We need a compact six-axis industrial robot arm with its own carton gripper, for small packing firms that buy through our dealers. They lift open-topped cartons off a belt, swing them round and set them down, all day, behind a guard. The cartons are 360 mm long, give or take 3 mm, about 120 mm high, and weigh up to 4 kg. We'd sell about 150 arms a year at a middle price: cost matters, but a dealer's reputation hangs on the thing running.

The arm is rated at 7 kg including the gripper, with 711 mm from the base axis to the wrist centre. The base must turn at least 150° each way. I want 180°/s or more on the three big axes and 280°/s on the wrist axes. Arm and gripper together stay under 50 kg, and no link may be wider than 250 mm, because it works between machine frames. It must hold its pose when the power goes, and a carton mustn't drop if power or the air supply fails. There's cardboard dust everywhere, but nobody hoses it down. No motor cables outside, please; they get snagged.

It bolts to the plinths our dealers already stock: four M10 holes, 160 mm across by 92 mm deep, and two 8 mm dowels, 158 mm apart and 22 mm behind the front bolts. The tool face is ISO 9409-1-31.5-4-M5, so other tools fit. Customers also want two 4 mm air lines and eight signal lines on the forearm. The controller is a separate cabinet on 230 V single phase, sized for 2,250 W of motors in all. The cell has air at 6 bar, and we can specify its valves. Routine upkeep by a dealer's fitter mustn't lose the taught positions.

The designer's answer:

**What the joints have to carry**

The worst case is the arm stretched out level. I place the shoulder 65 mm ahead of the base axis, make the upper arm 330 mm, and run the forearm 315 mm with a 30 mm offset at the elbow. That reaches 65 + 330 + √(315² + 30²) = 711 mm. The tool face is 110 mm further out. The carton's centre hangs about 112 mm beyond that, and the gripper's about 50 mm, so the payload alone loads the shoulder with 9.81 × (4 × 0.868 + 3 × 0.806) = 58 N m. With the links' own weight I estimate about 130 N m at J2 and 59 N m at J3.

At J5 the carton asks 4 × 9.81 × 0.222 = 8.7 N m. A 3 kg gripper and the wrist itself bring that to about 15 N m. J4 sees much the same when the wrist is bent sideways. J1 and J6 mostly accelerate.

**Keeping the links inside 250 mm**

A motor in line with its reducer is the simplest drive. At the shoulder, though, the 42 mm reducer and the 130 mm motor would follow an output face 37 mm from the middle, and end 209 mm out. With 103 mm on the other side that is 312 mm, well over the limit. So the motors of J1 to J5 lie beside their axes and drive by toothed belt. The turret comes to 206 mm over its covers. The upper arm comes to 222 mm, or 226 mm with a cable-tie mount on its right cover.

A joint carried on one side only would put belt and cables on the same side. I fork the turret, upper arm and forearm instead: reducer and belt in the right cheek, and on the left a ball bearing on a hollow trunnion, through which the harness passes. A second bearing can fight the first, so each hub's bearing seat lies within a 0.02 mm zone about its output pilot. The trunnion has 0.5 mm of freedom in its cheek and centres itself before its screws are tightened.

**Motors, reducers and brakes**

All six reducers are bought sealed strain-wave units with crossed-roller output bearings. Allowing 70% efficiency, the 750 W motor gives 2.39 × 100 × 0.7 = 167 N m at J2. The reducer is the lower limit, at 151 N m, against the 130 N m needed. At J3, 400 W gives 89 N m, the reducer allows 75, and 59 is needed. At J5, 100 W through 80:1 gives 18 N m for 15. J4 has 150 W and is rated at 18 N m. J1 has 750 W and J6 100 W, which makes 2,250 W in all.

Every motor has a spring-applied brake. At J2 it holds 3.2 × 100 = 320 N m, at J3 150 N m and at J5 26 N m, each above its load.

J6 is the exception to the belts. A standard 100 W motor is 92 mm long, and there are only 49 mm between the wrist's slot and the J6 reducer. I use a frameless motor, with brake and encoder, round a hollow shaft. The gripper's air then goes down the middle, through a brass tube that turns with the flange.

**Castings, covers and small parts**

The six main links are hollow, curved boxes with bored seats inside. At 150 a year, milling them from solid wastes most of the block, and die-casting tools would have few parts to pay for them. I choose sand-cast A356 with walls of mostly 6 mm, drafted 1.2° from a middle parting, with 2 mm left on main faces for machining. Fork gaps and motor rooms are cored.

The six side covers and the elbow cap are sintered PA12, because seven moulds would serve only 150 parts each a year. They close on foam gaskets, 1.5 mm thick and squeezed to 1 mm by solid pads round the screws. Trunnions, motor plates and posts are 6061, turned or milled. Sheet parts are laser cut.

**End stops**

At J1 a tab on the turret meets a sleeved steel pin just past 170°. The drive's 180 N m at 95 mm radius is 1.9 kN, which acts about 22 mm up the pin's 12 mm neck. That bends it with 42 N m, or 250 MPa, and normalised C45 yields only at about 340 MPa. In a full-speed crash the neck bends, and a cheap pin is renewed.

J2 has a polyurethane buffer behind and a 74 × 25 × 15 mm block in front. I estimate 17 kN on that block in a crash, still to be tested. At J4 a steel lug meets a lever between two polyurethane pads. J3 has buffers that meet the arm when it folds. Upward they meet a horn cast on each prong of the upper arm, 2° past the working range. Without the horns they would act only about 52° past it, and up to there only the controller's limit would hold the joint. The drive's 110 N m at 80 mm radius presses each horn with 0.7 kN; a full-speed crash is still to be tested.

**Gripping an open carton**

Suction needs a lid, and these cartons have none, so the gripper clamps their ends. Open, the facings stand 376 mm apart, which leaves 8 mm at each end. Two 20 mm cylinders run to the end of their 10 mm stroke and place the carton; two 16 mm ones, with a 15 mm stroke, clamp it after about 6 mm. The clamping pair presses with about 194 N. With a friction of 0.5 at both ends that holds 194 N, five times a 4 kg carton's weight.

Jaws closed by springs would be safer when air fails, but the return springs of these stock cylinders give only 6 to 20 N. Air therefore closes the jaws. The cell needs a bistable valve with a non-return valve ahead of it, which keeps the air in.

A 4 kg carton leaves 7 − 4 = 3 kg for the gripper. Adapter, plate, legs, cylinders and small parts come to 0.45 + 1.02 + 0.80 + 0.44 + 0.22 = 2.93 kg by estimate, still to be weighed. With no pocket in the adapter and smaller ones in the legs it would be 3.12 kg.

**Harness and air**

One harness runs from a 72-pole socket at the back of the base, through J1, along J2 and J3, and through J4 into the forearm. There the J6 motor's leads plug in, and cross J5. Acetal sleeves keep the harness off the fast hollow shafts of J1 and J4. Two 4 mm air hoses run with it to the forearm. From there one 6 mm hose loops outside into the wrist, because it must meet the rotary fitting on the J6 axis.

**Putting it together and looking after it**

The J1 reducer goes in from above, and its motor comes up from below on a plate hung from four posts. Their screws are reached from outside, so the belt is tensioned without opening the base. The turret is bolted down through a 64 mm hole in its deck, which just passes eight M8 heads on a 50 mm circle. The upper arm slides between the cheeks, the reducer enters from the right and is bolted through the left bearing, and the trunnion closes that side. Elbow and wrist repeat this. The harness is drawn in while the base is open, and the covers follow.

Two lithium cells keep the encoders' turn counts. Diodes let one be changed while the other holds the count, and both come out on a small cover of their own. A 5 mm gauge resets all six joints. J4, J5 and J6 have marks too, but these only help to find the place: half a millimetre misread at J6's 45 mm radius would put the jaws, 188 mm out, 2 mm off.

**Check against the brief**

- Payload 7 kg: met for static torque at J2, J3, J4 and J5, by calculation; endurance under load is to be tested.
- Reach 711 mm: met.
- Base rotation 150° each way: met, 170°.
- Speeds: met, 200 to 250°/s on the big axes and 320 to 500°/s at the wrist. The fastest-running motor is J4's, at 5,120 rpm of 6,000. How quickly the loaded arm gets there is to be tested.
- Under 50 kg: met on an estimate of 41 kg, to be weighed.
- Links under 250 mm: met, 226 mm at the widest.
- Holding pose: met by the brakes. They sit on the motors, so a broken belt would let its joint drop. The belts must be renewed at an interval that the endurance test sets, and the arm propped before anyone reaches under it or slackens a belt.
- Cartons of 357 to 363 mm: within the stroke, as the jaws close on 366 mm down to 376 − 10 − 15 = 351 mm. At 357 mm the clamping jaws have 6 mm left, where a 10 mm stroke would leave 1 mm. A soft carton that gives more than 6 mm comes loose; to be tested. The 120 mm height is met: held at its middle, the carton begins 112 − 60 = 52 mm below the tool face, and the gripper's screw heads end at 42 mm.
- Carton kept when power or supply air fails: met only with the specified valves, and leakage is to be tested. A burst hose still drops the carton, so all air hoses must be renewed with the harness, and nobody may stand under a held carton.
- Plinth, tool face and signal lines: met, with bolts at 160 × 92 mm, dowels 158 mm apart and 22 mm behind the front bolts, the ISO 9409-1-31.5-4-M5 face and eight lines. Both air lines reach the forearm, but the gripper uses one of them. Is one free line enough for your customers?
- No motor cables outside: met.
- 230 V and 2,250 W: met.
- Cardboard dust: to be tested.
- Taught positions kept through upkeep: met for cell changes, missed for a motor, belt or harness change. The axes concerned are then set to zero again with the gauge, and taught points may need touching up. How well the gauge restores them has to be tested. To end this miss, each joint would need an encoder on its output side, which isn't in the model. Or may your dealers' fitters touch up points after such work? Until you answer, this stays open.
- Middle price: not costed. Bought units, castings and assembly must be priced for 150 arms a year before release.

The harness is the main weak spot. At J4 it twists 170° each way, and at J5 the J6 leads bend tightly, so both are wear parts. The harness passes through the J1 and J4 belts, so those are renewed with it. The J6 motor is bonded in, and the wrist is exchanged whole. The forks have open pinch points, so the guard stays. With the gripper on, the controller's zones must keep it off the arm.

design.py (build123d, millimetres) builds the pieces and their assembly, and ends with product, the parts list, where each made piece names the folder of its shop programs. Its other words: bodies: what moves as one, the first standing still; joins: how the copies of a body hold; joints: a tree, each at 0 in the pose drawn; stops: copies that meet at the end of a range; couples: gears, screws, belts and cables; order: each copy with the way it comes from, and how far; show: about six seconds of the product at work; stands: false if it is held, hung or bolted down; mounted: what a wall, door or bench holds; yearly: how many are made in a year; spec: the ratings, loads, sizes and flows of such a product; drives: what moves each axis; tools: tool points with their payload; harnesses: wires and cables with their ends, holds and runs, cut to length; tolerances: datums, sizes and fits that matter, by piece. Part 1 of 4:

FILE: design.py
"""Compact six-axis industrial arm, 7 kg and 711 mm, with a pneumatic box gripper."""
import math
from collections import namedtuple
from contextlib import contextmanager
from functools import cache

from build123d import *


# ---------------------------------------------------------------- axes and pose
SHOULDER = (65, 470)  # J2, ahead of J1 and above the bench
UPPER_ARM = 330  # J2 to J3
ELBOW_OFFSET = 30  # J3 to J4
FOREARM = 315  # J3 to J5, along J4
WRIST = 110  # J5 to the tool face
ARM_RISE = 38  # upper arm above level
FOREARM_DIP = 45  # forearm below level
BOLT_REACH = 13.4  # of the foot bolts into the bench

BENCH = Pos(0, 0, BOLT_REACH)
ARM = BENCH * Pos(SHOULDER[0], 0, SHOULDER[1]) * Rot(0, -ARM_RISE, 0)
ELBOW = ARM * Pos(UPPER_ARM, 0, 0) * Rot(0, ARM_RISE + FOREARM_DIP, 0) * Pos(0, 0, ELBOW_OFFSET)
HAND = ELBOW * Pos(FOREARM, 0, 0) * Rot(0, -FOREARM_DIP, 0)
TOOL = HAND * Pos(0, 0, -WRIST)
CENTRE, ARM_J3, ELBOW_J3, FORE_J5 = (0, 0), (UPPER_ARM, 0), (0, -ELBOW_OFFSET), (FOREARM, 0)

# ---------------------------------------------------------------- shop sizes
WALL = 6  # cast walls
BOSS_D = 10  # cast bosses for the M4 clamp and earth screws
COVER_WALL = 2.5
STOCK = 2  # left on cast faces for machining
DRAFT = math.tan(math.radians(1.2))  # from the middle plane of each casting
GASKET, GASKET_GAP = 1.5, 1  # closed-cell foam as cut, and as squeezed down to the covers' stop pads
LEAD = 0.5  # lead-in chamfers
BEARING_SLIDE, TRUNNION_SLIDE, BEARING_FLOAT = 0.02, 0.04, 0.5  # free on the rotor shaft and on a trunnion, end play of the second bearing
HUB_IN_LINE = 0.02  # the zone of a hub's bearing seat about its output pilot
BEARING_PRESS = {90: 0.045, 72: 0.035, 47: 0.025, 26: 0.01}  # by outside diameter; the forks' C3 rings are still tight at 70 C
TRUNNION_FLOAT = 0.5  # a trunnion centres itself on its bearing before it is screwed tight
GAUGE, GAUGE_DEPTH = 5, 8  # one ground pin or key sets each joint to zero
PITCH = {2: 0.4, 2.5: 0.45, 3: 0.5, 4: 0.7, 5: 0.8, 6: 1, 8: 1.25, 10: 1.5}
CLEAR = {2: 2.4, 2.5: 2.9, 3: 3.4, 4: 4.5, 5: 5.5, 6: 6.6, 8: 9, 10: 11}
HEAD = {2: 3.8, 2.5: 4.5, 3: 5.5, 4: 7, 5: 8.5, 6: 10, 8: 13, 10: 16}
HEX_KEY = {2: 1.5, 2.5: 2, 3: 2.5, 4: 3, 5: 4, 6: 5, 8: 6, 10: 8}
WASHER = {4: (4.3, 9, 0.8), 5: (5.3, 10, 1), 8: (8.4, 16, 1.6), 10: (10.5, 18, 1.6)}  # bore, outside, thickness

# ---------------------------------------------------------------- sketch helpers
WAYS = {"+X": (1, 0, 0), "-X": (-1, 0, 0), "+Y": (0, 1, 0), "-Y": (0, -1, 0), "+Z": (0, 0, 1), "-Z": (0, 0, -1)}
SIDES = (("-Y", -1), ("+Y", 1))  # belts run on the right side (-Y), cables on the left
UPRIGHT = (Align.CENTER, Align.CENTER, Align.MIN)
CUT = Mode.SUBTRACT


def polar(radius, angle, about=CENTRE):
    return about[0] + radius * math.cos(math.radians(angle)), about[1] + radius * math.sin(math.radians(angle))


def bolt_circle(diameter, count, about=CENTRE, start=None):
    start = 180 / count if start is None else start
    return [polar(diameter / 2, start + k * 360 / count, about) for k in range(count)]


def corners(length, width, about=CENTRE, angle=0):
    return [polar(v * width / 2, angle + 90, polar(u * length / 2, angle, about)) for u, v in ((-1, -1), (1, -1), (1, 1), (-1, 1))]


def oblong(u0, v0, u1, v1, r):
    """The corner circles of a rounded rectangle."""
    return [(u0 + r, v0 + r, r), (u1 - r, v0 + r, r), (u1 - r, v1 - r, r), (u0 + r, v1 - r, r)]


def sheet_plane(way, level):
    """The plane across an axis: its two coordinates are (y, z), (x, z) or (x, y)."""
    return {"X": Plane.YZ.offset(level), "Y": Plane.XZ.offset(-level), "Z": Plane.XY.offset(level)}[way[-1]]


def on(way, level, at=CENTRE, angle=0):
    """A place on a face that looks this way, with its x turned by angle in that face's coordinates."""
    plane = sheet_plane(way, level)
    u, v = polar(1, angle)
    return Plane(plane.from_local_coords(at), plane.x_dir * u + plane.y_dir * v, WAYS[way]).location


def contour_arcs(circles, inset=0):
    """Start, middle, end, centre and radius of each arc of a band laid anticlockwise round circles (u, v, r); r < 0 is a hollow."""
    normals = [math.degrees(math.atan2(b[1] - a[1], b[0] - a[0]) - math.acos((a[2] - b[2]) / math.dist(a[:2], b[:2])))
               for a, b in zip(circles, [*circles[1:], circles[0]])]
    arcs = []
    for k, (u, v, r) in enumerate(circles):
        first = normals[k - 1]
        turn = (normals[k] - first) % 360 - (360 if r < 0 else 0)
        centre, radius = (u, v), r - inset
        if r > 0 and radius < min(r, 3):
            centre, radius = polar((radius - min(r, 3)) / math.cos(math.radians(turn / 2)), first + turn / 2, centre), min(r, 3)
        arcs.append((*(polar(radius, first + turn * part, centre) for part in (0, 0.5, 1)), centre, radius))
    return arcs


def contour(circles, inset=0):
    arcs = contour_arcs(circles, inset)
    with BuildSketch() as sketch:
        with BuildLine():
            for arc, following in zip(arcs, [*arcs[1:], arcs[0]]):
                ThreePointArc(*arc[:3])
                Line(arc[2], following[0])
        make_face()
    return sketch.face()


def flank(circles, y, inset=0):
    return sheet_plane("Y", y) * contour(circles, inset)


def drafted(circles, half, inset=0, mode=Mode.ADD):
    """A side outline drawn out to both sides of the parting."""
    loft([flank(circles, y, inset - (half - abs(y)) * DRAFT) for y in (-half, 0, half)], ruled=True, mode=mode)


def slab(circles, axis, start, end, inset=0, mode=Mode.ADD):
    extrude(sheet_plane(axis, start) * contour(circles, inset), end - start, dir=WAYS["+" + axis[-1]], mode=mode)


def rod(axis, start, end, d, points=(CENTRE,), end_d=None, mode=Mode.ADD):
    """Round bosses or cores along an axis."""
    with Locations(*[on(("+" if end > start else "-") + axis[-1], start, at, 23) for at in points]):
        if end_d is None:
            Cylinder(d / 2, abs(end - start), align=UPRIGHT, mode=mode)
        else:
            Cone(d / 2, end_d / 2, abs(end - start), align=UPRIGHT, mode=mode)


def half_section(points):
    """A turned outline from (diameter, height) points."""
    with BuildSketch(Plane.XZ) as sketch:
        with BuildLine():
            Polyline([(d / 2, z) for d, z in points], close=True)
        make_face()
    return sketch.sketch


def spun(points, mode=Mode.ADD):
    revolve(half_section(points), Axis.Z, mode=mode)


def rib_section(x, half, low, high, fullness, taper, inset=0):
    """A rounded section across X, which narrows toward its top by taper and leans away from the parting."""
    middle, reach, half = (low + high) / 2, (high - low) / 2 - inset, half - inset
    points = []
    for k in range(13):
        across, up = polar(1, 90 - 15 * k)
        size = (abs(across) ** fullness + abs(up) ** fullness) ** (-1 / fullness)
        y = half * size * across * (1 - taper * ((1 + size * up) / 2) ** 2)
        points.append((y, middle + (reach - 1.3 * DRAFT * y) * size * up))
    edges = [Edge.make_spline([Vector(x, side * y, z) for y, z in points[::side]],
                              [Vector(0, side, -side * 1.3 * DRAFT) * points[::side][1][0], Vector(0, -side, -side * 1.3 * DRAFT) * points[::side][-2][0]],
                              parameters=list(range(13)), scale=False) for side in (1, -1)]
    return Face(Wire(edges))


def flowing(rows, inset=0, frame=Location()):
    loft([frame * rib_section(*row, inset) for row in rows])


def side_edges(part):
    """The edges round the two outermost flanks."""
    flanks = part.faces().filter_by(Plane.XZ).sort_by(Axis.Y)
    return flanks[0].edges() + flanks[-1].edges()


def dome(circles, side, rim, rows, wall=0, mode=Mode.ADD):
    """A cover's body: the outline drawn in by rows of (height, inset). With a wall, the room inside it."""
    depth = rows[-1][0]
    loft([flank(circles, side * (rim + h * (depth - wall + bool(wall)) / depth - bool(wall)), inset + wall * (1 - 0.6 * (h / depth) ** 4)) for h, inset in rows], mode=mode)


def block(x0, y0, z0, x1, y1, z1, mode=Mode.ADD):
    with Locations(((x0 + x1) / 2, (y0 + y1) / 2, (z0 + z1) / 2)):
        Box(abs(x1 - x0), abs(y1 - y0), abs(z1 - z0), mode=mode)


def along_rim(circles, inset, points):
    """The nearest places on a line that runs inset inside an outline."""
    rim = contour(circles, inset).outer_wire()
    return [tuple(round(v, 1) for v in rim.closest_points(Vertex(*p, 0))[0])[:2] for p in points]


def laid_out(points, at, angle):
    """Points or circles of a small layout, moved to at and turned."""
    return [(*polar(p[1], angle + 90, polar(p[0], angle, at)), *p[2:]) for p in points]


# ---------------------------------------------------------------- machined features
# way: where the machined face looks. level, top, mouth: coordinates along that axis.
Facing = namedtuple("Facing", "name way level")
Seat = namedtuple("Seat", "name way level top d at fit mouth", defaults=(CENTRE, False, None))  # round; fit: fine bored; mouth: lead-in there
Pocket = namedtuple("Pocket", "name way level top circles grow", defaults=(0,))
Holes = namedtuple("Holes", "name way top points d depth kind", defaults=("drill",))  # drill, tap, ream, spotface, or backface: faced through its own hole


def outward(way):
    return 1 if way[0] == "+" else -1


def pilot_hole(holes):
    """Diameter and full depth of the drill."""
    if holes.kind == "tap":
        return round(holes.d - PITCH[holes.d], 2), holes.depth + 2 * PITCH[holes.d] + 0.2
    return (holes.d - 0.2, holes.depth + 1) if holes.kind == "ream" else (holes.d, holes.depth)


@cache
def cutter(points):
    with BuildPart() as tool:
        spun(points)
    return tool.solid()


def machine(features):
    """Cuts a list of features into the part that is being built."""
    for f in features:
        if isinstance(f, Facing):
            with Locations(on(f.way, f.level)):
                Box(1400, 1400, 60, align=UPRIGHT, mode=CUT)
        elif isinstance(f, Pocket):
            slab(f.circles, f.way, f.level, f.top, -f.grow, CUT)
        elif isinstance(f, Seat):
            height = abs(f.top - f.level)
            wall = [(f.d, height)]
            if f.mouth is not None:
                mouth = abs(f.mouth - f.level)
                wall = [(f.d, mouth - LEAD), (f.d + 4 * LEAD, mouth + LEAD)]
            add(on(f.way, f.level, f.at, 31) * cutter(((0, 0), (f.d, 0), *wall, (0, wall[-1][1]))), mode=CUT)
        else:
            d, depth = pilot_hole(f)
            tip = 0 if f.kind.endswith("face") else d / 2 * math.tan(math.radians(20))
            steps = [(d, -f.depth), (d, -depth)] if d != f.d else []
            tool = cutter(((0, 0), (f.d, 0), (f.d, -f.depth), *steps, (0, -depth - tip)))
            add([on(f.way, f.top, at, 31) * tool for at in f.points], mode=CUT)


def threads_of(features):
    """The tapped holes among features, in the piece's coordinates."""
    return [{"male": False, "d": f.d, "pitch": PITCH[f.d], "from": point(on(f.way, f.top, at)), "to": point(on(f.way, f.top, at), 0, 0, -f.depth)}
            for f in features if isinstance(f, Holes) and f.kind == "tap" for at in f.points]


def point(frame, x=0, y=0, z=0):
    return [round(v, 4) for v in (frame * Pos(x, y, z)).position]


def heading(frame, way):
    return [round(v, 6) for v in ((frame * Pos(*WAYS.get(way, way))).position - frame.position).normalized()]

# ---------------------------------------------------------------- drives
# Bolt rings are (circle, count, thread). A reducer's heights run from its output face toward its input.
Reducer = namedtuple("Reducer", "size ratio out_d body_d flange_d cover_d cup_d nose ring flange length case_bolts out_bolts shaft_d shaft_end bore grams")
GEAR = {
    "J1": Reducer(32, 100, 80, 110, 138, 100, 82, 4, 18, (24, 36), 54, (124, 12, 6), (50, 8, 8), 42, 80, 32, 3100),
    "J2": Reducer(32, 100, 80, 100, 120, 96, 82, 3.5, 16, (22, 32), 42, (110, 12, 5), (54, 8, 8), 19, 58, 0, 2000),
    "J3": Reducer(25, 100, 62, 80, 100, 76, 64, 3.5, 13, (17, 26), 36, (90, 10, 5), (42, 8, 6), 14, 52, 0, 1100),
    "J4": Reducer(17, 80, 48, 60, 76, 58, 44, 4.5, 13, (14, 22), 36, (68, 8, 3), (35, 6, 4), 25, 68, 19, 700),
    "J5": Reducer(17, 80, 40, 56, 72, 52, 44, 3, 10, (20, 25), 26, (64, 8, 3), (27, 6, 4), 8, 39, 0, 420),
    "J6": Reducer(14, 50, 53, 60, 74, 56, 36, 3, 13, (8, 14), 26, (67, 8, 3), (47, 6, 3), 22, 26, 17, 380),
}
Servo = namedtuple("Servo", "watts frame pilot_d bolts shaft_d shaft flange stator brake encoder brake_nm grams")
SERVO = {
    750: Servo(750, 80, 70, (90, 4, 6), 19, 35, 8, 72, 32, 26, 3.2, 2900),
    400: Servo(400, 60, 50, (70, 4, 5), 14, 30, 7, 66, 28, 24, 1.5, 1600),
    150: Servo(150, 40, 30, (46, 4, 4), 8, 25, 6, 58, 26, 20, 0.48, 720),
    100: Servo(100, 40, 30, (46, 4, 4), 8, 25, 6, 46, 26, 20, 0.32, 620),
}
KEY = {42: (8, 2), 25: (6, 1.2), 19: (6, 2.5), 14: (5, 2), 8: (3, 1.2)}  # parallel keys, low ones on the hollow shafts: width, height over the shaft
SOCKET_OUT, POWER_SOCKET, ENCODER_SOCKET = 4, (-6, 10.1, 7.1, 6.2), (6, 10.2, 4.4, 3.2)  # across, width, height, depth
BELT_PITCH, BELT_BACK, PITCH_LINE, PULLEY_RIM = 5, 1.6, 0.57, 1.5  # HTD 5M
GROOVE_WIDTH, GROOVE_DEPTH, GROOVE_ROOT, TOOTH_TIP = 3.3, 2.2, 1.6, 0.45  # HTD 5M groove: mouth, depth, root and tip radius
BELT = {"J1": (70, 12), "J2": (140, 12), "J3": (175, 9), "J4": (44.9, 9), "J5": (130, 9)}  # centres, width
Pulley = namedtuple("Pulley", "teeth belt bore hub_d hub screw")
PULLEY = {
    "J1 motor pulley": Pulley(40, 12, 19, 0, 0, (4, 8)),
    "J1 input pulley": Pulley(40, 12, 42, 56, 8, (4, 6)),
    "J2 pulley": Pulley(32, 12, 19, 0, 0, (4, 8)),
    "J3 pulley": Pulley(24, 9, 14, 0, 0, (4, 6)),
    "J4 motor pulley": Pulley(20, 9, 8, 0, 0, (3, 6)),
    "J4 input pulley": Pulley(24, 9, 25, 37, 8, (4, 6)),
    "Wrist pulley": Pulley(24, 9, 8, 0, 0, (3, 6)),
}
PULLEYS = {"J1": ("J1 motor pulley", "J1 input pulley"), "J2": ("J2 pulley",) * 2, "J3": ("J3 pulley",) * 2, "J4": ("J4 motor pulley", "J4 input pulley"), "J5": ("Wrist pulley",) * 2}
SHAFT_FLAT, SHAFT_DIMPLE = 0.5, 1
TENSION = 2  # slot travel each way
Plate = namedtuple("Plate", "watts thickness slots thread outline")  # x points at the driven pulley
PLATE = {
    "J1": Plate(750, 8, corners(36, 92, (-26, 0)), 6, [(-47, -49, 9), (-5, -49, 9), (33, -33, 9), (33, 33, 9), (-5, 49, 9), (-47, 49, 9)]),  # its slots are in the base's roof
    "J2": Plate(750, 8, corners(36, 102), 5, [(-33, -33, 9), (-19, -50, 8), (19, -50, 8), (33, -33, 9), (33, 33, 9), (19, 50, 8), (-19, 50, 8), (-33, 33, 9)]),
    "J3": Plate(400, 6, corners(84, 24), 5, [(-43, -12, 7), (-25, -25, 7), (25, -25, 7), (43, -12, 7), (43, 12, 7), (25, 25, 7), (-25, 25, 7), (-43, 12, 7)]),
    "J4": Plate(150, 4, [(4, -27), (4, 27)], 5, [(-16, -16, 4.5), (2, -27, 6), (7, -27, 6), (16, -16, 4.5), (16, 16, 4.5), (7, 27, 6), (2, 27, 6), (-16, 16, 4.5)]),
    "J5": Plate(100, 4, corners(60, 18), 4, [(-32, -9, 5), (-16, -16, 5), (16, -16, 5), (32, -9, 5), (32, 9, 5), (16, 16, 5), (-16, 16, 5), (-32, 9, 5)]),
}
# The cable side of each fork: bearing (name, bore, outside, width), hub face, trunnion seat, then the trunnion's sizes.
Support = namedtuple("Support", "bearing hub seat pilot_d flange_d flange bore bolts")
SUPPORT = {
    "J2": Support(("6814", 70, 90, 10), 46, 57, 76, 100, 4, 58, (88, 6, 4)),
    "J3": Support(("6811", 55, 72, 9), 56, 66, 60, 84, 4, 45, (73, 6, 4)),
    "J5": Support(("6807", 35, 47, 7), 38, 45, 39, 58, 3, 27, (49, 4, 3)),
}
OUTPUT = {"J1": 243, "J2": -37, "J3": -52, "J4": 102, "J5": -26, "J6": -100}  # output faces
OUTPUT_WEB = {"J1": 11, "J2": 10, "J3": 8, "J4": 8, "J5": 5.5}
MOTOR_FACE = {"J1": 150, "J2": -62, "J3": -75, "J4": 25, "J5": -40}
BELT_EDGE = {"J1": 65, "J2": 45, "J3": 41.5, "J4": 57.5, "J5": 28}  # where the teeth begin, from the output face
BELT_ANGLE = {"J1": 0, "J2": 71, "J3": -12, "J4": 90, "J5": 5}  # from motor to reducer
AXIS_AT = {"J1": CENTRE, "J2": SHOULDER, "J3": ARM_J3, "J4": CENTRE, "J5": FORE_J5, "J6": CENTRE}
MOTOR_AT = {j: polar(-BELT[j][0], BELT_ANGLE[j], AXIS_AT[j]) for j in BELT}

# ---------------------------------------------------------------- base
FOOT_BACK, FOOT_FRONT, FOOT_HALF, FOOT_HEIGHT, FOOT_SEAT = -104, 94, 91, 16, 15
FOOT_BOLTS = corners(92, 160, (38, 0))
FOOT_DOWELS = [(62, -79), (62, 79)]
BARREL_D, COLLAR_D, COLLAR_Z, COLLAR_TOP, NECK_D, BASE_TOP = 164, 180, 188, 222, 154, 238
BOX_BACK, BOX_HALF, BOX_TOP, BOX_CEILING = -140, 78, 226, 219
ARCH = [(-76, FOOT_HEIGHT - 2, 4), (60, FOOT_HEIGHT - 2, 4), (60, 180, 4), (-10, 144, 40)]  # recess between barrel and box
ARCH_FLOOR, SCALLOP_D, SCALLOP_TOP = 66, 24, 170
LUG_BACK, LUG_FRONT, LUG_HALF, LUG_INNER, LUG_LOW, LUG_TOP = -24, 88, 88, 50, 214, 234
STRIP_AT, STRIP_LENGTH, STRIP_WIDTH, STRIP_HOLES = (35, -83), 110, 10, (-48, -24, 24, 48)
J1_STOP, J1_BUFFER = (-95, 0), (16, 32)
STOP_NECK, STOP_SHANK, STOP_BOSS = 12, (16, 24), (32, 194)  # in a crash at top speed the pin's soft neck bends, and the pin is renewed
J1_GAUGE = [(0, y, GAUGE / 2) for y in (73.5, 80)]  # zero slots in base and turret
LUG_THREAD = (-8, 222)
POST_D, POST_SEAT = 20, 25  # the J1 motor's posts bear all round their slots in the roof
FLOOR_PLATE, FLOOR_RECESS = oblong(-135, -73, 76, 73, 14), 5.5
FLOOR_SCREWS = [(62, -60), (62, 60), (-68, -67), (-68, 67)]
SHEET, FLOOR_SHEET = 4, 2.5  # tapped and plain steel plates
PANEL = oblong(-70, 14, 70, 212, 6)  # connector plate
PANEL_SCREWS = [(y, z) for y in (-64, 64) for z in (24, 113, 202)]
PANEL_WINDOW, PANEL_SEAL = oblong(-57, 28, 57, 200, 10), 4  # the gasket lies in a rebate, so the plate seats and earths metal to metal
MAIN_SOCKET, MAIN_SCREWS, MAIN_CUTOUT = (-38, 132), (32, 103), (35, 86)  # size 16B heavy-duty connector
AIR_INLETS = [(-47, 42), (-47, 62)]
BOARD_AT, BOARD_SIZE, BOARD_SCREWS, BOARD_LIFT = (25, 126), (48, 48), (40, 40), 6
CELL_AT, CELL_D, CELL_LENGTH = [(10, 67), (40, 67)], 14.5, 50
HATCH, HATCH_WINDOW, HATCH_SCREWS = oblong(-8, 27, 58, 165, 5), oblong(-2, 39, 52, 153, 3), corners(40, 126, (25, 96))  # battery cover
LEDGE_REACH, LEDGE_ANGLES, LEDGE_FACE = 60, (-50, 60), 28  # the harness is clamped under one ledge and earthed under the other, from below

# ---------------------------------------------------------------- turret
TURRET_HALF, TURRET_GAP = 77, 48.5
TURRET_SIDE = [(-60, 275, 12), (104, 279, 6), (80, 316, 35), (163, 382, -60), (*SHOULDER, 70), (-312, 510, -300), (-14, 322, 52)]
TURRET_RING_D, TURRET_FOOT = 148, BASE_TOP + 2
TURRET_DECK, TURRET_SILL, DECK_HOLE = 393, (108, 335), 64
TURRET_TAB = [(66, TURRET_FOOT + 8, 6), (96, TURRET_FOOT + 7, 5), (66, TURRET_FOOT + 26, 6)]
TAB_ROOT, TAB_HALF = [(56, TURRET_FOOT + 8, 6), (68, TURRET_FOOT + 7, 5), (58, TURRET_FOOT + 24, 6)], (4.5, 13)
TURRET_COVER = [(0, 0), (6, 0.7), (10.5, 3), (13.3, 7), (14, 11)]
TURRET_BULGE = [(16, 330, 54), (*SHOULDER, 65)]
TURRET_BULGE_ROWS = [(0, 0), (11, 2.5), (19, 7.5), (23.5, 15), (25, 21)]
TURRET_SCREWS = along_rim(TURRET_SIDE, 4.8, [(78, 535), (121, 434), (104, 352), (92, 278), (-58, 268), (-40, 394)])
TURRET_CLAMPS, TURRET_EARTH = [((-53, 322), 42), ((-7, 426), 66)], ((22, 402), 60)  # screw, face
J2_BUFFER_AT, J2_BUFFER_SEAT, J2_BUFFER = (-80, 0), 356, (30, 20)  # meets the arm's hump 1 degree past the backward limit
J2_SHELF, SHELF_HALF = [(-92, J2_BUFFER_SEAT - 3, 5), (-62, 298, 6), (-52, J2_BUFFER_SEAT - 3, 5)], 17
# Forward, a heel under the arm's hub meets a polyurethane block 1.5 degrees past the limit. The block lies in a notch of the deck, against a rib,
# and takes the loaded arm at top speed, 54 J, with under a third of its length
HEEL_ROOT, HEEL_TIP, HEEL_LENGTH, HEEL_ANGLE, HEEL_HALF = 55, 82, 52, -48, 37
J2_HEEL = laid_out(oblong(HEEL_ROOT, 0, HEEL_TIP, HEEL_LENGTH, 2), CENTRE, HEEL_ANGLE)
HEEL_CORE, HEEL_CORE_HALF = laid_out(oblong(HEEL_ROOT, WALL, HEEL_TIP - WALL, HEEL_LENGTH, 2), CENTRE, HEEL_ANGLE), HEEL_HALF - WALL - 0.5
J2_PAD, J2_PAD_FLOOR, J2_RIB = (25, 15), 384, 16  # length and height; the rib's length
J2_PAD_BACK, NOTCH_HALF = SHOULDER[0] - J2_PAD[0], HEEL_HALF + 1
J2_GAUGE, J3_GAUGE = (57, 130), (48, 0)  # zero holes in the left cheeks, in line with the hubs' when the arm is upright and the forearm square to it

# ---------------------------------------------------------------- upper arm
ARM_HALF, ARM_GAP, ARM_CROTCH = 88, 57.5, 118
ARM_TRUNK = [(0, 0, 66), (215, -318, -310), (186, 14, 16), (150, 36, 32)]
ARM_SIDE = [(111, 3, 24), (172, -198, -178), (*ARM_J3, 59), (151, 35, 55)]
ARM_COVER = [(0, 0), (5, 0.6), (9, 2.6), (12, 6.5), (13.6, 12), (14, 17)]
ARM_BULGE = [(111, 3, 22), (172, -198, -180), (UPPER_ARM - 5, 0, 53), (151, 35, 53)]
ARM_BULGE_ROWS = [(0, 0), (9, 0.8), (15, 3.2), (19, 7.5), (21.2, 13), (22, 19)]
ARM_SCREWS = along_rim(ARM_SIDE, 4.2, [(318, 56), (242, 70), (168, 84), (376, -30), (258, -30), (196, -14), (130, -16)])
# Beside the J3 motor the cover bosses run right across as ribs, through which the risers feed the walls
ARM_RIBS, ARM_RIB = [at for at in ARM_SCREWS if math.dist(at, ARM_J3) > ARM_CROTCH], (8, 12)  # diameter at the parting and at the rims
HUB_RIB = ((-58, 0), 14, 28)  # behind the gate, it feeds the hub's output side from the riser on its bearing side: place and both diameters
# The belly is hollowed, so that the forearm and its air fitting can turn while the elbow lies folded on its buffers
ELBOW_FOLD = 66  # J3 down from square, on the buffers
BELLY_HOLLOW, BELLY_BLEND = [(122, 51, 20), (215, 78, 12), (182, 89, 12)], 8  # circles: along the folded J4, out from it, radius
ARM_CROWN, TIE_MOUNT_AT = ARM_HALF + GASKET_GAP + ARM_BULGE_ROWS[-1][0], (294, 37)
ARM_TIE_BAR, ARM_CLAMP, ARM_EARTH, ARM_GATE = (84, -8), ((232, 2), 70), ((232, 44), 70), -67.5

# ---------------------------------------------------------------- elbow housing
ELBOW_BACK, J4_SEAM, ELBOW_HUB_D, ELBOW_WALL = -63, 98, 112, 5
HUB_CORE_HALF = 38  # the hub is cored out between its two faces
# x, half width, bottom, top, fullness, taper
ELBOW_END = (53, -80, 39, 4.2, 0.36)
ELBOW_ROWS = [(ELBOW_BACK - 3, *ELBOW_END), (-22, 51, -81, 40, 4.2, 0.28), (18, 48, -80, 41, 4, 0.16), (48, 47, -74, 42, 3.5, 0.08),
              (74, 46, -56, 44, 2.9, 0.02), (J4_SEAM + 3, 45, -45, 45, 2.5, 0)]
ELBOW_CAP = [(ELBOW_BACK, *ELBOW_END), (-74, 52, -79, 36, 4.2, 0.36), (-83, 50, -77, 32, 4.2, 0.36), (-89, 46, -73, 27, 4.2, 0.36), (-91, 41, -68, 21, 4.2, 0.36)]
CAP_SCREWS, CAP_SEAT = [(-24, 26), (24, 26), (-36, -66), (36, -66)], ELBOW_BACK - 12
ELBOW_PLATE_AT, ELBOW_PAD = (48, 0), 43
OVAL_LENGTH, OVAL_WIDTH, OVAL_SCREWS, OVAL_SHEET = 48, 15, [(0, -17), (0, 17)], 1.5
BUFFER_AT, BUFFER_D, BUFFER_LENGTH = (77, -8.5), 16, 11
BUFFER_LUG, LUG_HOLE = [(46, -30, 6), (62, -53, 5), (69, -50, 5), (*BUFFER_AT, 9.5), (54, -8, 4)], (63, -51)
# Upward, the same buffers meet a horn on each prong of the upper arm, 2 degrees past the limit
ELBOW_RAISE, HORN_END = 137, 68  # J3 up from square, on the horns; their outer side
J3_HORN = laid_out([(49, BUFFER_D / 2 + 3, 3), (84, BUFFER_D / 2 + 3, 3), (84, 22, 3), (46, 35, 3)], ARM_J3,
                   ELBOW_RAISE - 90 + math.degrees(math.atan2(BUFFER_AT[1] - ELBOW_J3[1], BUFFER_AT[0])))
MARK_SIZE, MARK_CORNER, MARK_FACE, MARK_BOSS = (7, 12, 1), 1.7, -46, 26
MARK_X = (J4_SEAM - 3.5, J4_SEAM + 4.5)  # J4 zero marks
J4_GAUGE = [(*polar(r, 45), GAUGE / 2) for r in (42.5, 54)]  # zero slots in elbow and forearm, at a corner, where the wall is thickest
# A steel segment lies under four of the J4 reducer's screws. At 171.7 degrees its lug meets the nose of a lever that is pivoted in the forearm
# between two polyurethane pads; a pad takes the loaded wrist at top speed, 4.5 J, with a third of its width
STOP_TOOTH = 4.5  # width of lug and nose
SEGMENT_WIDTH, SEGMENT_BAND, SEGMENT_PLINTH, SEGMENT_HEIGHT = 7.4, 3, (18, 6), 10.5
LEVER_NOSE, LEVER_PIVOT, LEVER_Z, LEVER_WIDTH, LEVER_HEIGHT = J4_SEAM - 3.5, (130, 0), 33.5, 8, 12
NOSE_Z, NOSE_LENGTH = (31, 37.5), 5
LEVER_PIN, LEVER_BOSS, J4_PAD = (4, 24), (48, 22.5, 141), (25, 15, 8)  # the boss's width, underside and end
ELBOW_CLAMP, ELBOW_EARTH, ELBOW_LUG_FACE = (36, -23), (-36, -23), -48

# ---------------------------------------------------------------- forearm
FORE_START, FORE_HALF, FORE_GAP = J4_SEAM + 1, 53, 39.5
FORE_SIDE = [(163, 0, 48), (258, -249, -200), (*FORE_J5, 55), (258, 249, -200)]
FORE_ROWS = [(FORE_START - 4, 45, -45, 45, 2.5, 0), (118, 46, -46.5, 46.5, 2.9, 0), (140, 49, -49, 49, 4, 0), (168, 51, -51, 51, 6, 0),
             (194, 51, -50, 51, 7, 0), (220, 50, -46, 46.5, 7, 0)]
CROTCH = [(60, 218, 50), (42, 230, 40), (26, 238, FORE_GAP)]  # height, apex, half width
CROTCH_HOLE, CROTCH_FLOOR = 44, 237
FORK_PLATE, FORK_SCREWS = oblong(-31, -24, 31, 24, 14), [(-26.5, 0), (26.5, 0)]
FORE_COVER = [(0, 0), (6, 0.7), (11, 3), (14.5, 7.5), (16.5, 13), (17, 19)]
FORE_SCREWS = along_rim(FORE_SIDE, 4, [(115, 0), (228, 46), (284, 48), (366, 0), (284, -48), (200, -46)])
FORE_DIMPLE = [(249, -6, 6), (265, -6, 6)]
FORE_PLATE_AT, FORE_PAD = (133, 0), 49.5
SIGNAL_AT, SIGNAL_FACE, SIGNAL_FLANGE, SIGNAL_SCREWS, SIGNAL_D = (193, 0), 49, 26, 19, 16
FORE_BOSSES, FORE_BOSS_TOP = [(241, -44), (241, 44)], 52.5
AIR_PAD, AIR_PORTS = (158, 228, 49, 69), [(170, 61), (196, 61)]  # from, to, top, outer face
FORE_CLAMPS, FORE_EARTH = [((160, 33), 30), ((256, 31), 51)], ((264, -31), 51)

# ---------------------------------------------------------------- wrist
WRIST_END, EAR_D, SLOT_HALF, SLOT_FLOOR = -97, 82, 17, -25
# z, half width, back, front, fullness, taper
WRIST_ROWS = [(WRIST_END - 4, 45, -45, 45, 2, 0), (-88, 45, -45, 45, 2, 0), (-75, 44, -45, 45, 2, 0), (-62, 40, -44, 44, 2.4, 0), (-48, 37.5, -42, 42, 3, 0),
              (-32, 37, -40, 40, 3.6, 0), (-14, 36.5, -37, 37, 4, 0)]
EAR_RECESS_D, EAR_RECESS, EAR_BORE = 52, 20.5, 42
WRIST_MARK, WRIST_MARK_FACE = (0, WRIST_END + 3.5), -44.4  # J6 zero mark
J6_GAUGE = [(0, y, GAUGE / 2) for y in (41, 48)]  # zero slots in wrist and flange
EAR_MARK, EAR_MARK_FACE, EAR_MARK_SCREW = (-24, 0), 39.4, (-24, -8.2)  # J5 zero mark
FLANGE_D, FLANGE_DISC, FLANGE_SPIGOT = 89, (4, 12), 40
FLANGE_RECESS, FLANGE_BOLTS, FLANGE_DOWEL = (20, 6), (31.5, 4, 5), (15.75, 0)  # ISO 9409-1-31.5-4-M5
J6_STATOR, J6_BRAKE, J6_ENCODER, J6_BEARING = (50, -72, -56), (40, -54, -43), (36, -41, -35), (26, -35, -30)  # diameter, from, to
STATOR_LAND, BOND_GAP = 4, 0.1  # the stator centres on a land, and is bonded below it with heat-conducting epoxy
BRAKE_FLANGE, BRAKE_BOLTS, ENCODER_FOOT, ENCODER_BOLTS = (47, 3), (42, 3, 2.5), 4, (31, 3, 2)  # both are screwed to their shoulders
BRAKE_SCREWS, ENCODER_SCREWS = (bolt_circle(circle, count, start=-90) for circle, count, _ in (BRAKE_BOLTS, ENCODER_BOLTS))
WRIST_EARTH = ((21.5, 21.5), -67)  # screw, face
J6_SHAFT_D, J6_SHAFT_BORE, J6_DUCT, GROMMET_AT, GROMMET = 17, 13, (0, 26), -29, (5, 8)
SLEEVE = {"J1": (36, 2, 30, 25, 84), "J4": (26, 1.5, 18, 16, 71)}  # collar, its height, outside, bore, length
TUBE_D, TUBE_BORE, TUBE_FOOT, TUBE_COLLAR, TUBE_TOP = 10, 7, 14, (20, 1.5), 75  # the air tube turns with the flange, and ends at the floor of its recess
SWIVEL_D, SWIVEL_LENGTH, SWIVEL_HOLE, SWIVEL_SEAT = 12, 26, 16, -28.5

# ---------------------------------------------------------------- gripper
ADAPTER, ADAPTER_TOP, ADAPTER_LOW, ADAPTER_SCREWS = 80, 3.8, -30, corners(62, 24)
PLATE_DOWELS = [(-31, 0), (31, 0)]
AIR_LEVEL, AIR_Y = -20, 32
GRIP_LENGTH, GRIP_WIDTH, GRIP_SHEET, GRIP_CORNER, GRIP_EDGE = 470, 132, 6, 8, 0.3
RIB_LENGTH, RIB_Y, RIB_WIDTH, RIB_HEIGHT = 326, 50, 5, 19
WINDOW = (68, 165, 24)  # from, to, radius
LEG_OUTER, LEG_TOP, LEG_FOOT, LEG_HEIGHT, LEG_WIDTH = 232, 198, 207, 58, 130
LEG_SCREWS = [(207, y) for y in (-58.5, -19.5, 19.5, 58.5)]
JAW_Y, PAD, PAD_CORNER, PAD_FACING = 40, (5.5, 46, 34), 2.5, 1.5
CYLINDER_FRONT, CYLINDER, CYLINDER_PORT = 201, (46, 32), 39
# Air closes the jaws and springs open them. The stronger pair runs to the end of its stroke and places the carton
# The cell's valve is bistable and has a non-return valve ahead of it, so the grip stays when power or air fails
Jaw = namedtuple("Jaw", "name bore height stroke spring screw")  # the return spring's force, open and closed
CLAMP_JAW, DATUM_JAW = Jaw("Jaw", 16, 20, 15, (6, 20), "Screw M3x25"), Jaw("Datum", 20, 24, 10, (8, 20), "Screw M3x30")
CYLINDER_SCREWS = {jaw: [(jaw.stroke + 8, y) for y in (-12.5, 12.5)] for jaw in (CLAMP_JAW, DATUM_JAW)}  # behind the guide pins; each leg has threads for both
AIR_BAR, SEAL_DRAG = 6, 0.1
CARTON = 360  # 8 of room at each end when the jaws are open
GUIDE_Y, GUIDE_Z, PAD_DROP = 11, 5, 8
Y_PIECE_AT = (168, 32, -14)


# ---------------------------------------------------------------- castings
def ring_of(bolts, about=CENTRE):
    return bolt_circle(bolts[0], bolts[1], about)


def motor_layout(joint, points):
    return laid_out(points, MOTOR_AT[joint], BELT_ANGLE[joint])


def motor_window(joint):
    half = SERVO[PLATE[joint].watts].frame / 2 + 2
    return motor_layout(joint, oblong(-half - TENSION, -half, half + TENSION, half, 6))


def cored_pocket(circles, floor, rim, wall):
    """A pocket from one flank, with a rounded floor."""
    with BuildPart() as pocket:
        slab(circles, "Y", floor, rim, wall)
        fillet(pocket.edges().filter_by_position(Axis.Y, floor - 0.1, floor + 0.1), 2.5)
    return pocket.part


def cored_bores(joint, gap, rim):
    rod("Y", -rim, -gap, GEAR[joint].body_d - 3 * STOCK, [AXIS_AT[joint]])
    rod("Y", rim, gap, SUPPORT[joint].pilot_d - 3 * STOCK, [AXIS_AT[joint]])


def fork_features(joint, gap, rim):
    """Reducer seat and motor seat in the right cheek, trunnion seat in the left"""
    gear, support, plate, at = GEAR[joint], SUPPORT[joint], PLATE[joint], AXIS_AT[joint]
    seat = OUTPUT[joint] - gear.flange[0]
    return [
        Facing("right cover face", "-Y", -rim),
        Seat("reducer seat", "-Y", seat, -rim, gear.flange_d + 2, at),
        Seat("reducer pilot", "-Y", 1 - gap, seat, gear.body_d, at, True, seat),
        Holes("reducer screws", "-Y", seat, ring_of(gear.case_bolts, at), gear.case_bolts[2], -seat - gap + 2, "tap"),
        Pocket("motor seat", "-Y", MOTOR_FACE[joint], -rim, motor_layout(joint, plate.outline), TENSION + 1.5),
        Holes("motor plate screws", "-Y", MOTOR_FACE[joint], motor_layout(joint, plate.slots), plate.thread, 2.5 * plate.thread + 2, "tap"),
        Facing("left cover face", "+Y", rim),
        Seat("trunnion seat", "+Y", support.seat, rim, support.flange_d + 2, at),
        Seat("trunnion way", "+Y", gap - 1, support.seat, support.pilot_d, at, False, support.seat),
        Holes("trunnion screws", "+Y", support.seat, ring_of(support.bolts, at), support.bolts[2], support.seat - gap + 2, "tap"),
    ]


def hub_features(joint, at, reach):
    """The hub that turns in a fork: output pilot on the right, bearing seat on the left"""
    gear, support, face = GEAR[joint], SUPPORT[joint], OUTPUT[joint]
    _, bore, outside, width = support.bearing
    return [
        Seat("room for the reducer", "-Y", face - 2, -support.hub, gear.body_d + 3, at),
        Seat("output pilot", "-Y", face, face - 2, gear.out_d, at, True, face - 2),
        Holes("output screws", "-Y", face, ring_of(gear.out_bolts, at), CLEAR[gear.out_bolts[2]], OUTPUT_WEB[joint] + STOCK + 1),
        Seat("bearing seat", "+Y", support.hub - width, support.hub, outside - BEARING_PRESS[outside], at, True, support.hub),
        Seat("screw face", "+Y", face + OUTPUT_WEB[joint], support.hub - width, reach, at),
    ]


def cover_threads(points, rim, thread):
    return [Holes("cover screws", way, side * rim, points, thread, 2 * thread + 2, "tap") for way, side in SIDES]


def webbed_boss(at, root):
    """The outline of a boss that stands off a wall on a web as thin as that wall, so that both freeze together."""
    return [(*at, BOSS_D / 2), (*root, WALL / 2)]


def lug_seat(name, way, top, at, face):
    """A bare seat and an M4 thread for a cable clamp or an earth lug."""
    return [Holes(f"{name} seat", way, top, [at], 14, abs(top - face), "spotface"), Holes(f"{name} screw", way, face, [at], 4, 7.5, "tap")]


def clamp_seats(clamps, earth, rim):
    return [*[f for clamp in clamps for f in lug_seat("clamp", "+Y", rim, *clamp)], *lug_seat("earth", "+Y", rim, *earth)]


@cache
def base_skin():
    with BuildPart() as foot:
        plan = oblong(FOOT_BACK, -FOOT_HALF, FOOT_FRONT, FOOT_HALF, 9)
        slab([*plan[:2], (FOOT_FRONT - 78.4, 0, 80), *plan[2:], (FOOT_BACK + 78.4, 0, 80)], "Z", -10, 30)
        drafted(oblong(FOOT_BACK - 20, -STOCK - 0.5, FOOT_FRONT + 20, FOOT_HEIGHT, 3), FOOT_HALF + 2, mode=Mode.INTERSECT)
        fillet([edge for edge in foot.edges().filter_by_position(Axis.Z, FOOT_HEIGHT - 1, 30) if abs(edge.center().Y) > 0.1], 2)
    with BuildPart() as skin:
        box = oblong(BOX_BACK - STOCK, -STOCK, 10, BOX_TOP - 1, 10)
        loft([flank(box, y, inset) for y, inset in ((-BOX_HALF, 7), (2 - BOX_HALF, 2.5), (7 - BOX_HALF, 0), (0, -1.5), (BOX_HALF - 7, 0), (BOX_HALF - 2, 2.5), (BOX_HALF, 7))], ruled=True)
        for _, side in SIDES:
            loft([flank(ARCH, side * ARCH_FLOOR), flank(ARCH, side * (BOX_HALF + 1), -9)], mode=CUT)
        spun([(0, 1), (BARREL_D + 9, 1), (BARREL_D + 9, FOOT_HEIGHT - 1), (BARREL_D + 3, FOOT_HEIGHT + 2), (BARREL_D, FOOT_HEIGHT + 7), (BARREL_D, COLLAR_Z - 16), (COLLAR_D, COLLAR_Z),
              (COLLAR_D, COLLAR_TOP - 9), (COLLAR_D - 4, COLLAR_TOP - 3), (COLLAR_D - 14, COLLAR_TOP), (NECK_D, COLLAR_TOP + 1), (NECK_D, BASE_TOP + STOCK), (0, BASE_TOP + STOCK + 2)])
        add(foot.part)
        for _, side in SIDES:
            lug = [(LUG_BACK + 3, LUG_LOW + 3, 3), (44, LUG_LOW + 1, 3), (LUG_FRONT - 3, LUG_TOP - 6, 3), (LUG_FRONT - 3, LUG_TOP - 2, 3), (LUG_BACK + 3, LUG_TOP - 2, 3)]
            loft([flank(lug, side * LUG_INNER, -0.8), flank(lug, side * LUG_HALF)])
            x, y = FOOT_BOLTS[0][0], abs(FOOT_BOLTS[0][1])
            with Locations(Pos(x, side * (y + 2), 0) * Rot(0, 0, side * 90)):
                add(cutter(((0, FOOT_HEIGHT + 0.7), (SCALLOP_D, FOOT_HEIGHT + 0.7), (SCALLOP_D, SCALLOP_TOP - 10), (SCALLOP_D - 8, SCALLOP_TOP - 2), (0, SCALLOP_TOP + 1))), mode=CUT)
    return skin.part


@cache
def base_room():
    """Inside of the base"""
    gear = GEAR["J1"]
    seat = OUTPUT["J1"] - gear.flange[1]
    with BuildPart() as room:
        slab(oblong(BOX_BACK + 8, 12, -20, BOX_CEILING - 1, 8), "Y", WALL + 1 - BOX_HALF, BOX_HALF - WALL - 1)
        slab(oblong(BOX_BACK + 11, -64, -20, 64, 8), "Z", -6, 30)
        for _, side in SIDES:
            slab([(u, v - 20 * (v < 30), r) for u, v, r in ARCH], "Y", side * (ARCH_FLOOR - WALL), side * BOX_HALF, -12, CUT)
        rod("Z", seat - 12, BASE_TOP, NECK_D - 1, mode=CUT)
        inside = BARREL_D - 2 * WALL
        spun([(0, -6), (inside - 12, -6), (inside - 12, 10), (inside, 18), (inside, seat - 20), (inside - 10, seat - 12), (gear.cover_d - 2 * STOCK, seat - 12),
              (gear.cover_d - 2 * STOCK, seat + STOCK), (gear.flange_d - STOCK, seat + STOCK), (gear.flange_d - STOCK, BASE_TOP + 6), (0, BASE_TOP + 6)])
        rod("Z", 12, SCALLOP_TOP + 8, SCALLOP_D + 2 * WALL, [(x, y + math.copysign(2, y)) for x, y in FOOT_BOLTS[::3]], mode=CUT)
        slab([(J1_STOP[0] + reach, J1_STOP[1], STOP_BOSS[0] / 2) for reach in (0, 16)], "Z", STOP_BOSS[1], BOX_TOP, mode=CUT)
        rod("Z", BOX_CEILING - STOCK, BOX_TOP, POST_SEAT - 1, J1_POSTS, mode=CUT)
        rod("Z", seat + STOCK, BASE_TOP, gear.flange_d - STOCK)
        for angle in LEDGE_ANGLES:
            slab(webbed_boss(polar(LEDGE_REACH, angle), polar(BARREL_D / 2, angle)), "Z", LEDGE_FACE - 1.5, LEDGE_FACE + 12, mode=CUT)
        slab(PANEL_WINDOW, "X", BOX_BACK - 6, BOX_BACK + 20)
    return room.part


J1_SEAT = OUTPUT["J1"] - GEAR["J1"].flange[1]
J1_POSTS = motor_layout("J1", PLATE["J1"].slots)
J1_SLOTS = [[(x + shift, y) for shift in (-TENSION, TENSION)] for x, y in J1_POSTS]
BASE_CLAMP, BASE_EARTH = (polar(LEDGE_REACH, angle) for angle in LEDGE_ANGLES)
STOP_SEAT = BOX_TOP - 0.5
BASE_DRILLED = [Holes("accessory thread", "-Y", -LUG_HALF, [LUG_THREAD], 4, 6, "tap")]
STRIP_SCREWS = [(STRIP_AT[0] + x, STRIP_AT[1]) for x in STRIP_HOLES[::3]]
BASE_FEATURES = [
    Facing("foot", "-Z", 0),
    Pocket("floor plate recess", "-Z", FLOOR_RECESS, 0, FLOOR_PLATE, 0.5),
    Holes("floor plate screws", "-Z", FLOOR_RECESS, FLOOR_SCREWS, 4, 6.6, "tap"),
    Holes("foot bolts", "-Z", 0, FOOT_BOLTS, CLEAR[10], FOOT_HEIGHT + 1),
    Holes("washer seats", "+Z", FOOT_SEAT + 4, FOOT_BOLTS, 18.6, 4, "backface"),
    Holes("foot dowels", "-Z", 0, FOOT_DOWELS, 8, FOOT_HEIGHT + 1, "ream"),
    Holes("post seats", "-Z", J1_SEAT - 13, J1_POSTS, POST_SEAT, BOX_CEILING - J1_SEAT + 13, "spotface"),
    *lug_seat("clamp", "-Z", LEDGE_FACE - 3, BASE_CLAMP, LEDGE_FACE),
    *lug_seat("earth", "-Z", LEDGE_FACE - 3, BASE_EARTH, LEDGE_FACE),
    Facing("neck", "+Z", BASE_TOP),
    Seat("reducer seat", "+Z", J1_SEAT, BASE_TOP, GEAR["J1"].flange_d + 2),
    Seat("reducer pilot", "+Z", J1_SEAT - 13, J1_SEAT, GEAR["J1"].cover_d, CENTRE, True, J1_SEAT),
    Holes("reducer screws", "+Z", J1_SEAT, ring_of(GEAR["J1"].case_bolts), 6, 15, "tap"),
    *[Pocket("strip seat", "+Z", LUG_TOP - 1, BASE_TOP, oblong(LUG_BACK - 8, side * 87.5 - 10, LUG_FRONT + 10, side * 87.5 + 10, 7)) for _, side in SIDES],
    Holes("strip screws", "+Z", LUG_TOP - 1, STRIP_SCREWS, 3, 11, "tap"),
    Pocket("zero slot", "+Z", BASE_TOP - 4, BASE_TOP, J1_GAUGE),
    *[Pocket("washer seat", "+Z", BOX_TOP - 1.5, BOX_TOP + 1, [(*at, 8.5) for at in slot]) for slot in J1_SLOTS],
    *[Pocket("tensioning slot", "+Z", BOX_CEILING - 2.5, BOX_TOP - 1.5, [(*at, CLEAR[8] / 2) for at in slot]) for slot in J1_SLOTS],
    Holes("buffer seat", "+Z", BOX_TOP + 1, [J1_STOP], J1_BUFFER[0] + 4, BOX_TOP + 1 - STOP_SEAT, "spotface"),
    Holes("stop pin", "+Z", STOP_SEAT, [J1_STOP], *STOP_SHANK, "ream"),
    Holes("knock-out hole", "+Z", STOP_SEAT - STOP_SHANK[1], [J1_STOP], CLEAR[8], 9),
    Facing("connector face", "-X", BOX_BACK),
    Pocket("gasket rebate", "-X", BOX_BACK + GASKET_GAP, BOX_BACK, PANEL_WINDOW, PANEL_SEAL),
    Holes("connector plate screws", "-X", BOX_BACK, PANEL_SCREWS, 4, 10, "tap"),
]


def make_base():
    with BuildPart() as base:
        add(base_skin())
        add(base_room(), mode=CUT)
        machine(BASE_FEATURES + BASE_DRILLED)
    return base.part

TURRET_RAMP = [(-95, TURRET_DECK + 6, 5), (42, TURRET_DECK - 19, -20), (TURRET_SILL[0] + 4, TURRET_SILL[1] + 17, 16), (150, TURRET_SILL[1] + 14, 15), (150, 550, 15), (-85, 550, 15)]


@cache
def turret_gap():
    """The room between the turret's cheeks, over a ramp from the sill up to the deck."""
    with BuildPart() as gap:
        slab(TURRET_RAMP, "Y", -TURRET_GAP, TURRET_GAP)
        fillet(side_edges(gap), 10)
    return gap.part


@cache
def turret_skin():
    with BuildPart() as ring:
        spun([(0, TURRET_FOOT - 6), (TURRET_RING_D, TURRET_FOOT - 6), (TURRET_RING_D, TURRET_FOOT + 12), (TURRET_RING_D - 8, TURRET_FOOT + 20), (TURRET_RING_D - 14, 284), (0, 284)])
        drafted(oblong(-90, TURRET_FOOT - STOCK, 90, 300, 5), TURRET_HALF, mode=Mode.INTERSECT)
    with BuildPart() as rib:
        slab(oblong(J2_PAD_BACK - J2_RIB, J2_PAD_FLOOR, J2_PAD_BACK + 3, J2_PAD_FLOOR + J2_PAD[1], 2), "Y", -TURRET_GAP - 1, TURRET_GAP + 1)
        rod("Z", J2_PAD_FLOOR, TURRET_DECK + 10, DECK_HOLE + 7, mode=CUT)
    with BuildPart() as skin:
        drafted(TURRET_SIDE, TURRET_HALF + STOCK)
        add(turret_gap(), mode=CUT)
        fillet(skin.edges(Select.NEW), 4)
        add(ring.part)
        tip, root = TAB_HALF
        loft([flank(TAB_ROOT, -root, 2), flank(TURRET_TAB, -tip, 1.5), flank(TURRET_TAB, 0), flank(TURRET_TAB, tip, 1.5), flank(TAB_ROOT, root, 2)], ruled=True)
        drafted(J2_SHELF, SHELF_HALF)
        add(rib.part)
        block(J2_PAD_BACK, -NOTCH_HALF, J2_PAD_FLOOR, SHOULDER[0] + 5, NOTCH_HALF, TURRET_DECK + 10, CUT)
    return skin.part


@cache
def turret_room():
    """Motor tunnel and the pockets of both cheeks"""
    rim = TURRET_HALF + STOCK + 1
    with BuildPart() as room:
        add(cored_pocket(TURRET_SIDE, -51, rim, WALL))
        slab(TURRET_RAMP, "Y", -54, 54, -WALL - 1, CUT)
        slab(oblong(J2_PAD_BACK - WALL, J2_PAD_FLOOR - WALL, SHOULDER[0] + 3, TURRET_DECK + 2, WALL), "Y", -NOTCH_HALF - WALL, NOTCH_HALF + WALL, mode=CUT)
        add(cored_pocket(TURRET_SIDE, -57, -rim, WALL))
        slab(motor_layout("J2", PLATE["J2"].outline), "Y", MOTOR_FACE["J2"] - STOCK, -55, -8, CUT)
        rod("Y", -55, -61, 136, [SHOULDER], mode=CUT)
        rod("Y", 50, SUPPORT["J2"].seat + STOCK, SUPPORT["J2"].flange_d, [SHOULDER], mode=CUT)
        slab(motor_window("J2"), "Y", -70, -50)
        cored_bores("J2", TURRET_GAP, TURRET_HALF)
        for _, side in SIDES:
            rod("Y", side * 53, side * rim, 12, TURRET_SCREWS, mode=CUT)
        for at, face in TURRET_CLAMPS:
            slab(webbed_boss(at, (at[0] - 14, at[1])), "Y", face - 14, face + 1, mode=CUT)
        rod("Y", 50, TURRET_EARTH[1] + 1.5, BOSS_D, [TURRET_EARTH[0]], mode=CUT)
        rod("Y", 50, 62, 16, [polar(*J2_GAUGE, SHOULDER)], mode=CUT)
        rod("Z", OUTPUT["J1"] + OUTPUT_WEB["J1"] + 1, 290, 98)
        rod("Z", TURRET_DECK - 16, TURRET_DECK + 4, DECK_HOLE)
    return room.part


TURRET_FEATURES = [
    *fork_features("J2", TURRET_GAP, TURRET_HALF),
    *cover_threads(TURRET_SCREWS, TURRET_HALF, 4),
    *clamp_seats(TURRET_CLAMPS, TURRET_EARTH, TURRET_HALF),
    Holes("zero hole", "+Y", 62, [polar(*J2_GAUGE, SHOULDER)], GAUGE, 15, "ream"),
    Seat("buffer seat", "+Z", J2_BUFFER_SEAT, J2_BUFFER_SEAT + 3, J2_BUFFER[0] + 2, J2_BUFFER_AT),
    Holes("buffer stud", "+Z", J2_BUFFER_SEAT, [J2_BUFFER_AT], 8, 11, "tap"),
    Facing("ring", "-Z", TURRET_FOOT),
    Pocket("zero slot", "-Z", TURRET_FOOT + 8, TURRET_FOOT, J1_GAUGE),
    Seat("J1 output pilot", "-Z", OUTPUT["J1"], TURRET_FOOT, GEAR["J1"].out_d, CENTRE, True, TURRET_FOOT),
    Seat("sleeve collar", "-Z", OUTPUT["J1"] + SLEEVE["J1"][1], OUTPUT["J1"], SLEEVE["J1"][0] + 0.2),
    Seat("cable way", "-Z", OUTPUT["J1"] + OUTPUT_WEB["J1"] + 2, OUTPUT["J1"] + SLEEVE["J1"][1], 30),
    Holes("J1 output screws", "-Z", OUTPUT["J1"], ring_of(GEAR["J1"].out_bolts), CLEAR[8], OUTPUT_WEB["J1"] + 2),
    Holes("J1 screw seats", "+Z", OUTPUT["J1"] + OUTPUT_WEB["J1"] + 3, ring_of(GEAR["J1"].out_bolts), 14.6, 3, "backface"),
]


def make_turret():
    with BuildPart() as turret:
        add(turret_skin())
        add(turret_room(), mode=CUT)
        machine(TURRET_FEATURES)
    return turret.part


def belly_hollow(grow=0):
    """The room in which the folded forearm turns"""
    with BuildPart() as hollow:
        revolve(contour(BELLY_HOLLOW, -grow), Axis.X)
    return Pos(UPPER_ARM, 0, 0) * Rot(0, 90 + ELBOW_FOLD, 0) * Pos(0, 0, ELBOW_OFFSET) * hollow.part


@cache
def arm_skin():
    with BuildPart() as trunk:
        drafted(ARM_TRUNK, SUPPORT["J2"].hub + 1)
        fillet(side_edges(trunk), 7)
        add(belly_hollow(), mode=CUT)
    with BuildPart() as gap:
        rod("Y", -ARM_GAP, ARM_GAP, 2 * ARM_CROTCH, [ARM_J3])
        fillet(side_edges(gap), 10)
    with BuildPart() as skin:
        drafted(ARM_SIDE, ARM_HALF + STOCK)
        add(belly_hollow(), mode=CUT)
        fillet(skin.edges(Select.NEW), BELLY_BLEND)
        add(gap.part, mode=CUT)
        fillet(skin.edges(Select.NEW), 3)
        add(trunk.part)
        drafted(J2_HEEL, HEEL_HALF)
        for _, side in SIDES:
            loft([flank(J3_HORN, side * (ARM_GAP + 0.5)), flank(J3_HORN, side * HORN_END, 0.2)])
        drafted(oblong(ARM_GATE - 1, -9, ARM_GATE + 6, 9, 2), 9)
    return skin.part


@cache
def arm_room():
    """Inside of the trunk and the pockets of both prongs"""
    rim = ARM_HALF + STOCK + 1
    with BuildPart() as arches:  # the belly's ribs go on over its hollow
        with Locations(*[(x, 0, z) for x, z in ARM_RIBS]):
            Box(ARM_RIB[0], 2 * ARM_HALF, 60)
        add(belly_hollow(WALL + ARM_RIB[0] / 2), mode=Mode.INTERSECT)
    with BuildPart() as room:
        slab(ARM_TRUNK, "Y", -40, 40, WALL - 0.5)
        rod("Y", -41, -31, 126, mode=CUT)
        rod("Y", -41, OUTPUT["J2"] + OUTPUT_WEB["J2"] + STOCK, 96, end_d=88, mode=CUT)
        rod("Y", 41, 31, 126, mode=CUT)
        rod("Y", -41, 41, HUB_RIB[1], [HUB_RIB[0]], HUB_RIB[2], CUT)
        rod("Y", 30, 48, 78)
        slab(HEEL_CORE, "Y", -HEEL_CORE_HALF, HEEL_CORE_HALF)
        add(cored_pocket(ARM_SIDE, -62, rim, WALL))
        rod("Y", -64, 64, 2 * (ARM_CROTCH + WALL + 1), [ARM_J3], mode=CUT)
        add(cored_pocket(ARM_SIDE, -68, -rim, WALL))
        slab(motor_layout("J3", PLATE["J3"].outline), "Y", MOTOR_FACE["J3"] - STOCK, -65, -7, CUT)
        rod("Y", -65, -71, 112, [ARM_J3], mode=CUT)
        rod("Y", 60, SUPPORT["J3"].seat + STOCK, SUPPORT["J3"].flange_d, [ARM_J3], mode=CUT)
        slab(motor_window("J3"), "Y", -80, -60)
        cored_bores("J3", ARM_GAP, ARM_HALF)
        for _, side in SIDES:
            rod("Y", side * 63, side * rim, 12, [at for at in ARM_SCREWS if at not in ARM_RIBS], mode=CUT)
            rod("Y", 0, side * rim, ARM_RIB[0], ARM_RIBS, ARM_RIB[1], CUT)
        rod("Y", 60, ARM_CLAMP[1] + 1, BOSS_D, [ARM_CLAMP[0], ARM_EARTH[0]], mode=CUT)
        rod("Y", 60, 72, 14, [polar(*J3_GAUGE, ARM_J3)], mode=CUT)
        rod("Y", -42, 42, 10, [ARM_TIE_BAR], mode=CUT)
        add(belly_hollow(WALL), mode=CUT)
        add(arches.part, mode=CUT)
    return room.part


ARM_FEATURES = [
    *fork_features("J3", ARM_GAP, ARM_HALF),
    *cover_threads(ARM_SCREWS, ARM_HALF, 4),
    *clamp_seats([ARM_CLAMP], ARM_EARTH, ARM_HALF),
    *[Seat("hub face", way, side * SUPPORT["J2"].hub, side * (SUPPORT["J2"].hub + 2), 164) for way, side in SIDES],
    *hub_features("J2", CENTRE, 82),
    Holes("J2 zero hole", "+Y", SUPPORT["J2"].hub, [polar(J2_GAUGE[0], J2_GAUGE[1] - 90)], GAUGE, GAUGE_DEPTH, "ream"),
    Holes("J3 zero hole", "+Y", 72, [polar(*J3_GAUGE, ARM_J3)], GAUGE, 16, "ream"),
    Pocket("gate pad", "+Y", -10, 10, oblong(ARM_GATE - 23, -22, ARM_GATE, 22, 10.5)),
]


def make_upper_arm():
    with BuildPart() as arm:
        add(arm_skin())
        add(arm_room(), mode=CUT)
        machine(ARM_FEATURES)
    return arm.part


def oval(at, grow=0):
    reach = (OVAL_LENGTH - OVAL_WIDTH) / 2
    return [(at[0], at[1] + y, OVAL_WIDTH / 2 + grow) for y in (-reach, reach)]


def oval_pad(at, top):
    right, left = oval(at)
    pad = [right, (at[0] + 0.6, at[1], right[2]), left, (at[0] - 0.6, at[1], right[2])]
    loft([Plane.XY.offset(z) * contour(pad, -grow) for z, grow in ((top - 6, 3), (top + 1.5, 0.4))])


def oval_seat(at, top):
    return [Pocket("plate seat", "+Z", top, top + 4, oval(at, 2)), Holes("plate screws", "+Z", top, laid_out(OVAL_SCREWS, at, 0), 3, 10, "tap")]


def mark_boss():
    rod("Y", MARK_FACE + 6, MARK_FACE - 1, MARK_BOSS + 6, [(J4_SEAM + 0.5, 0)], MARK_BOSS - 3)
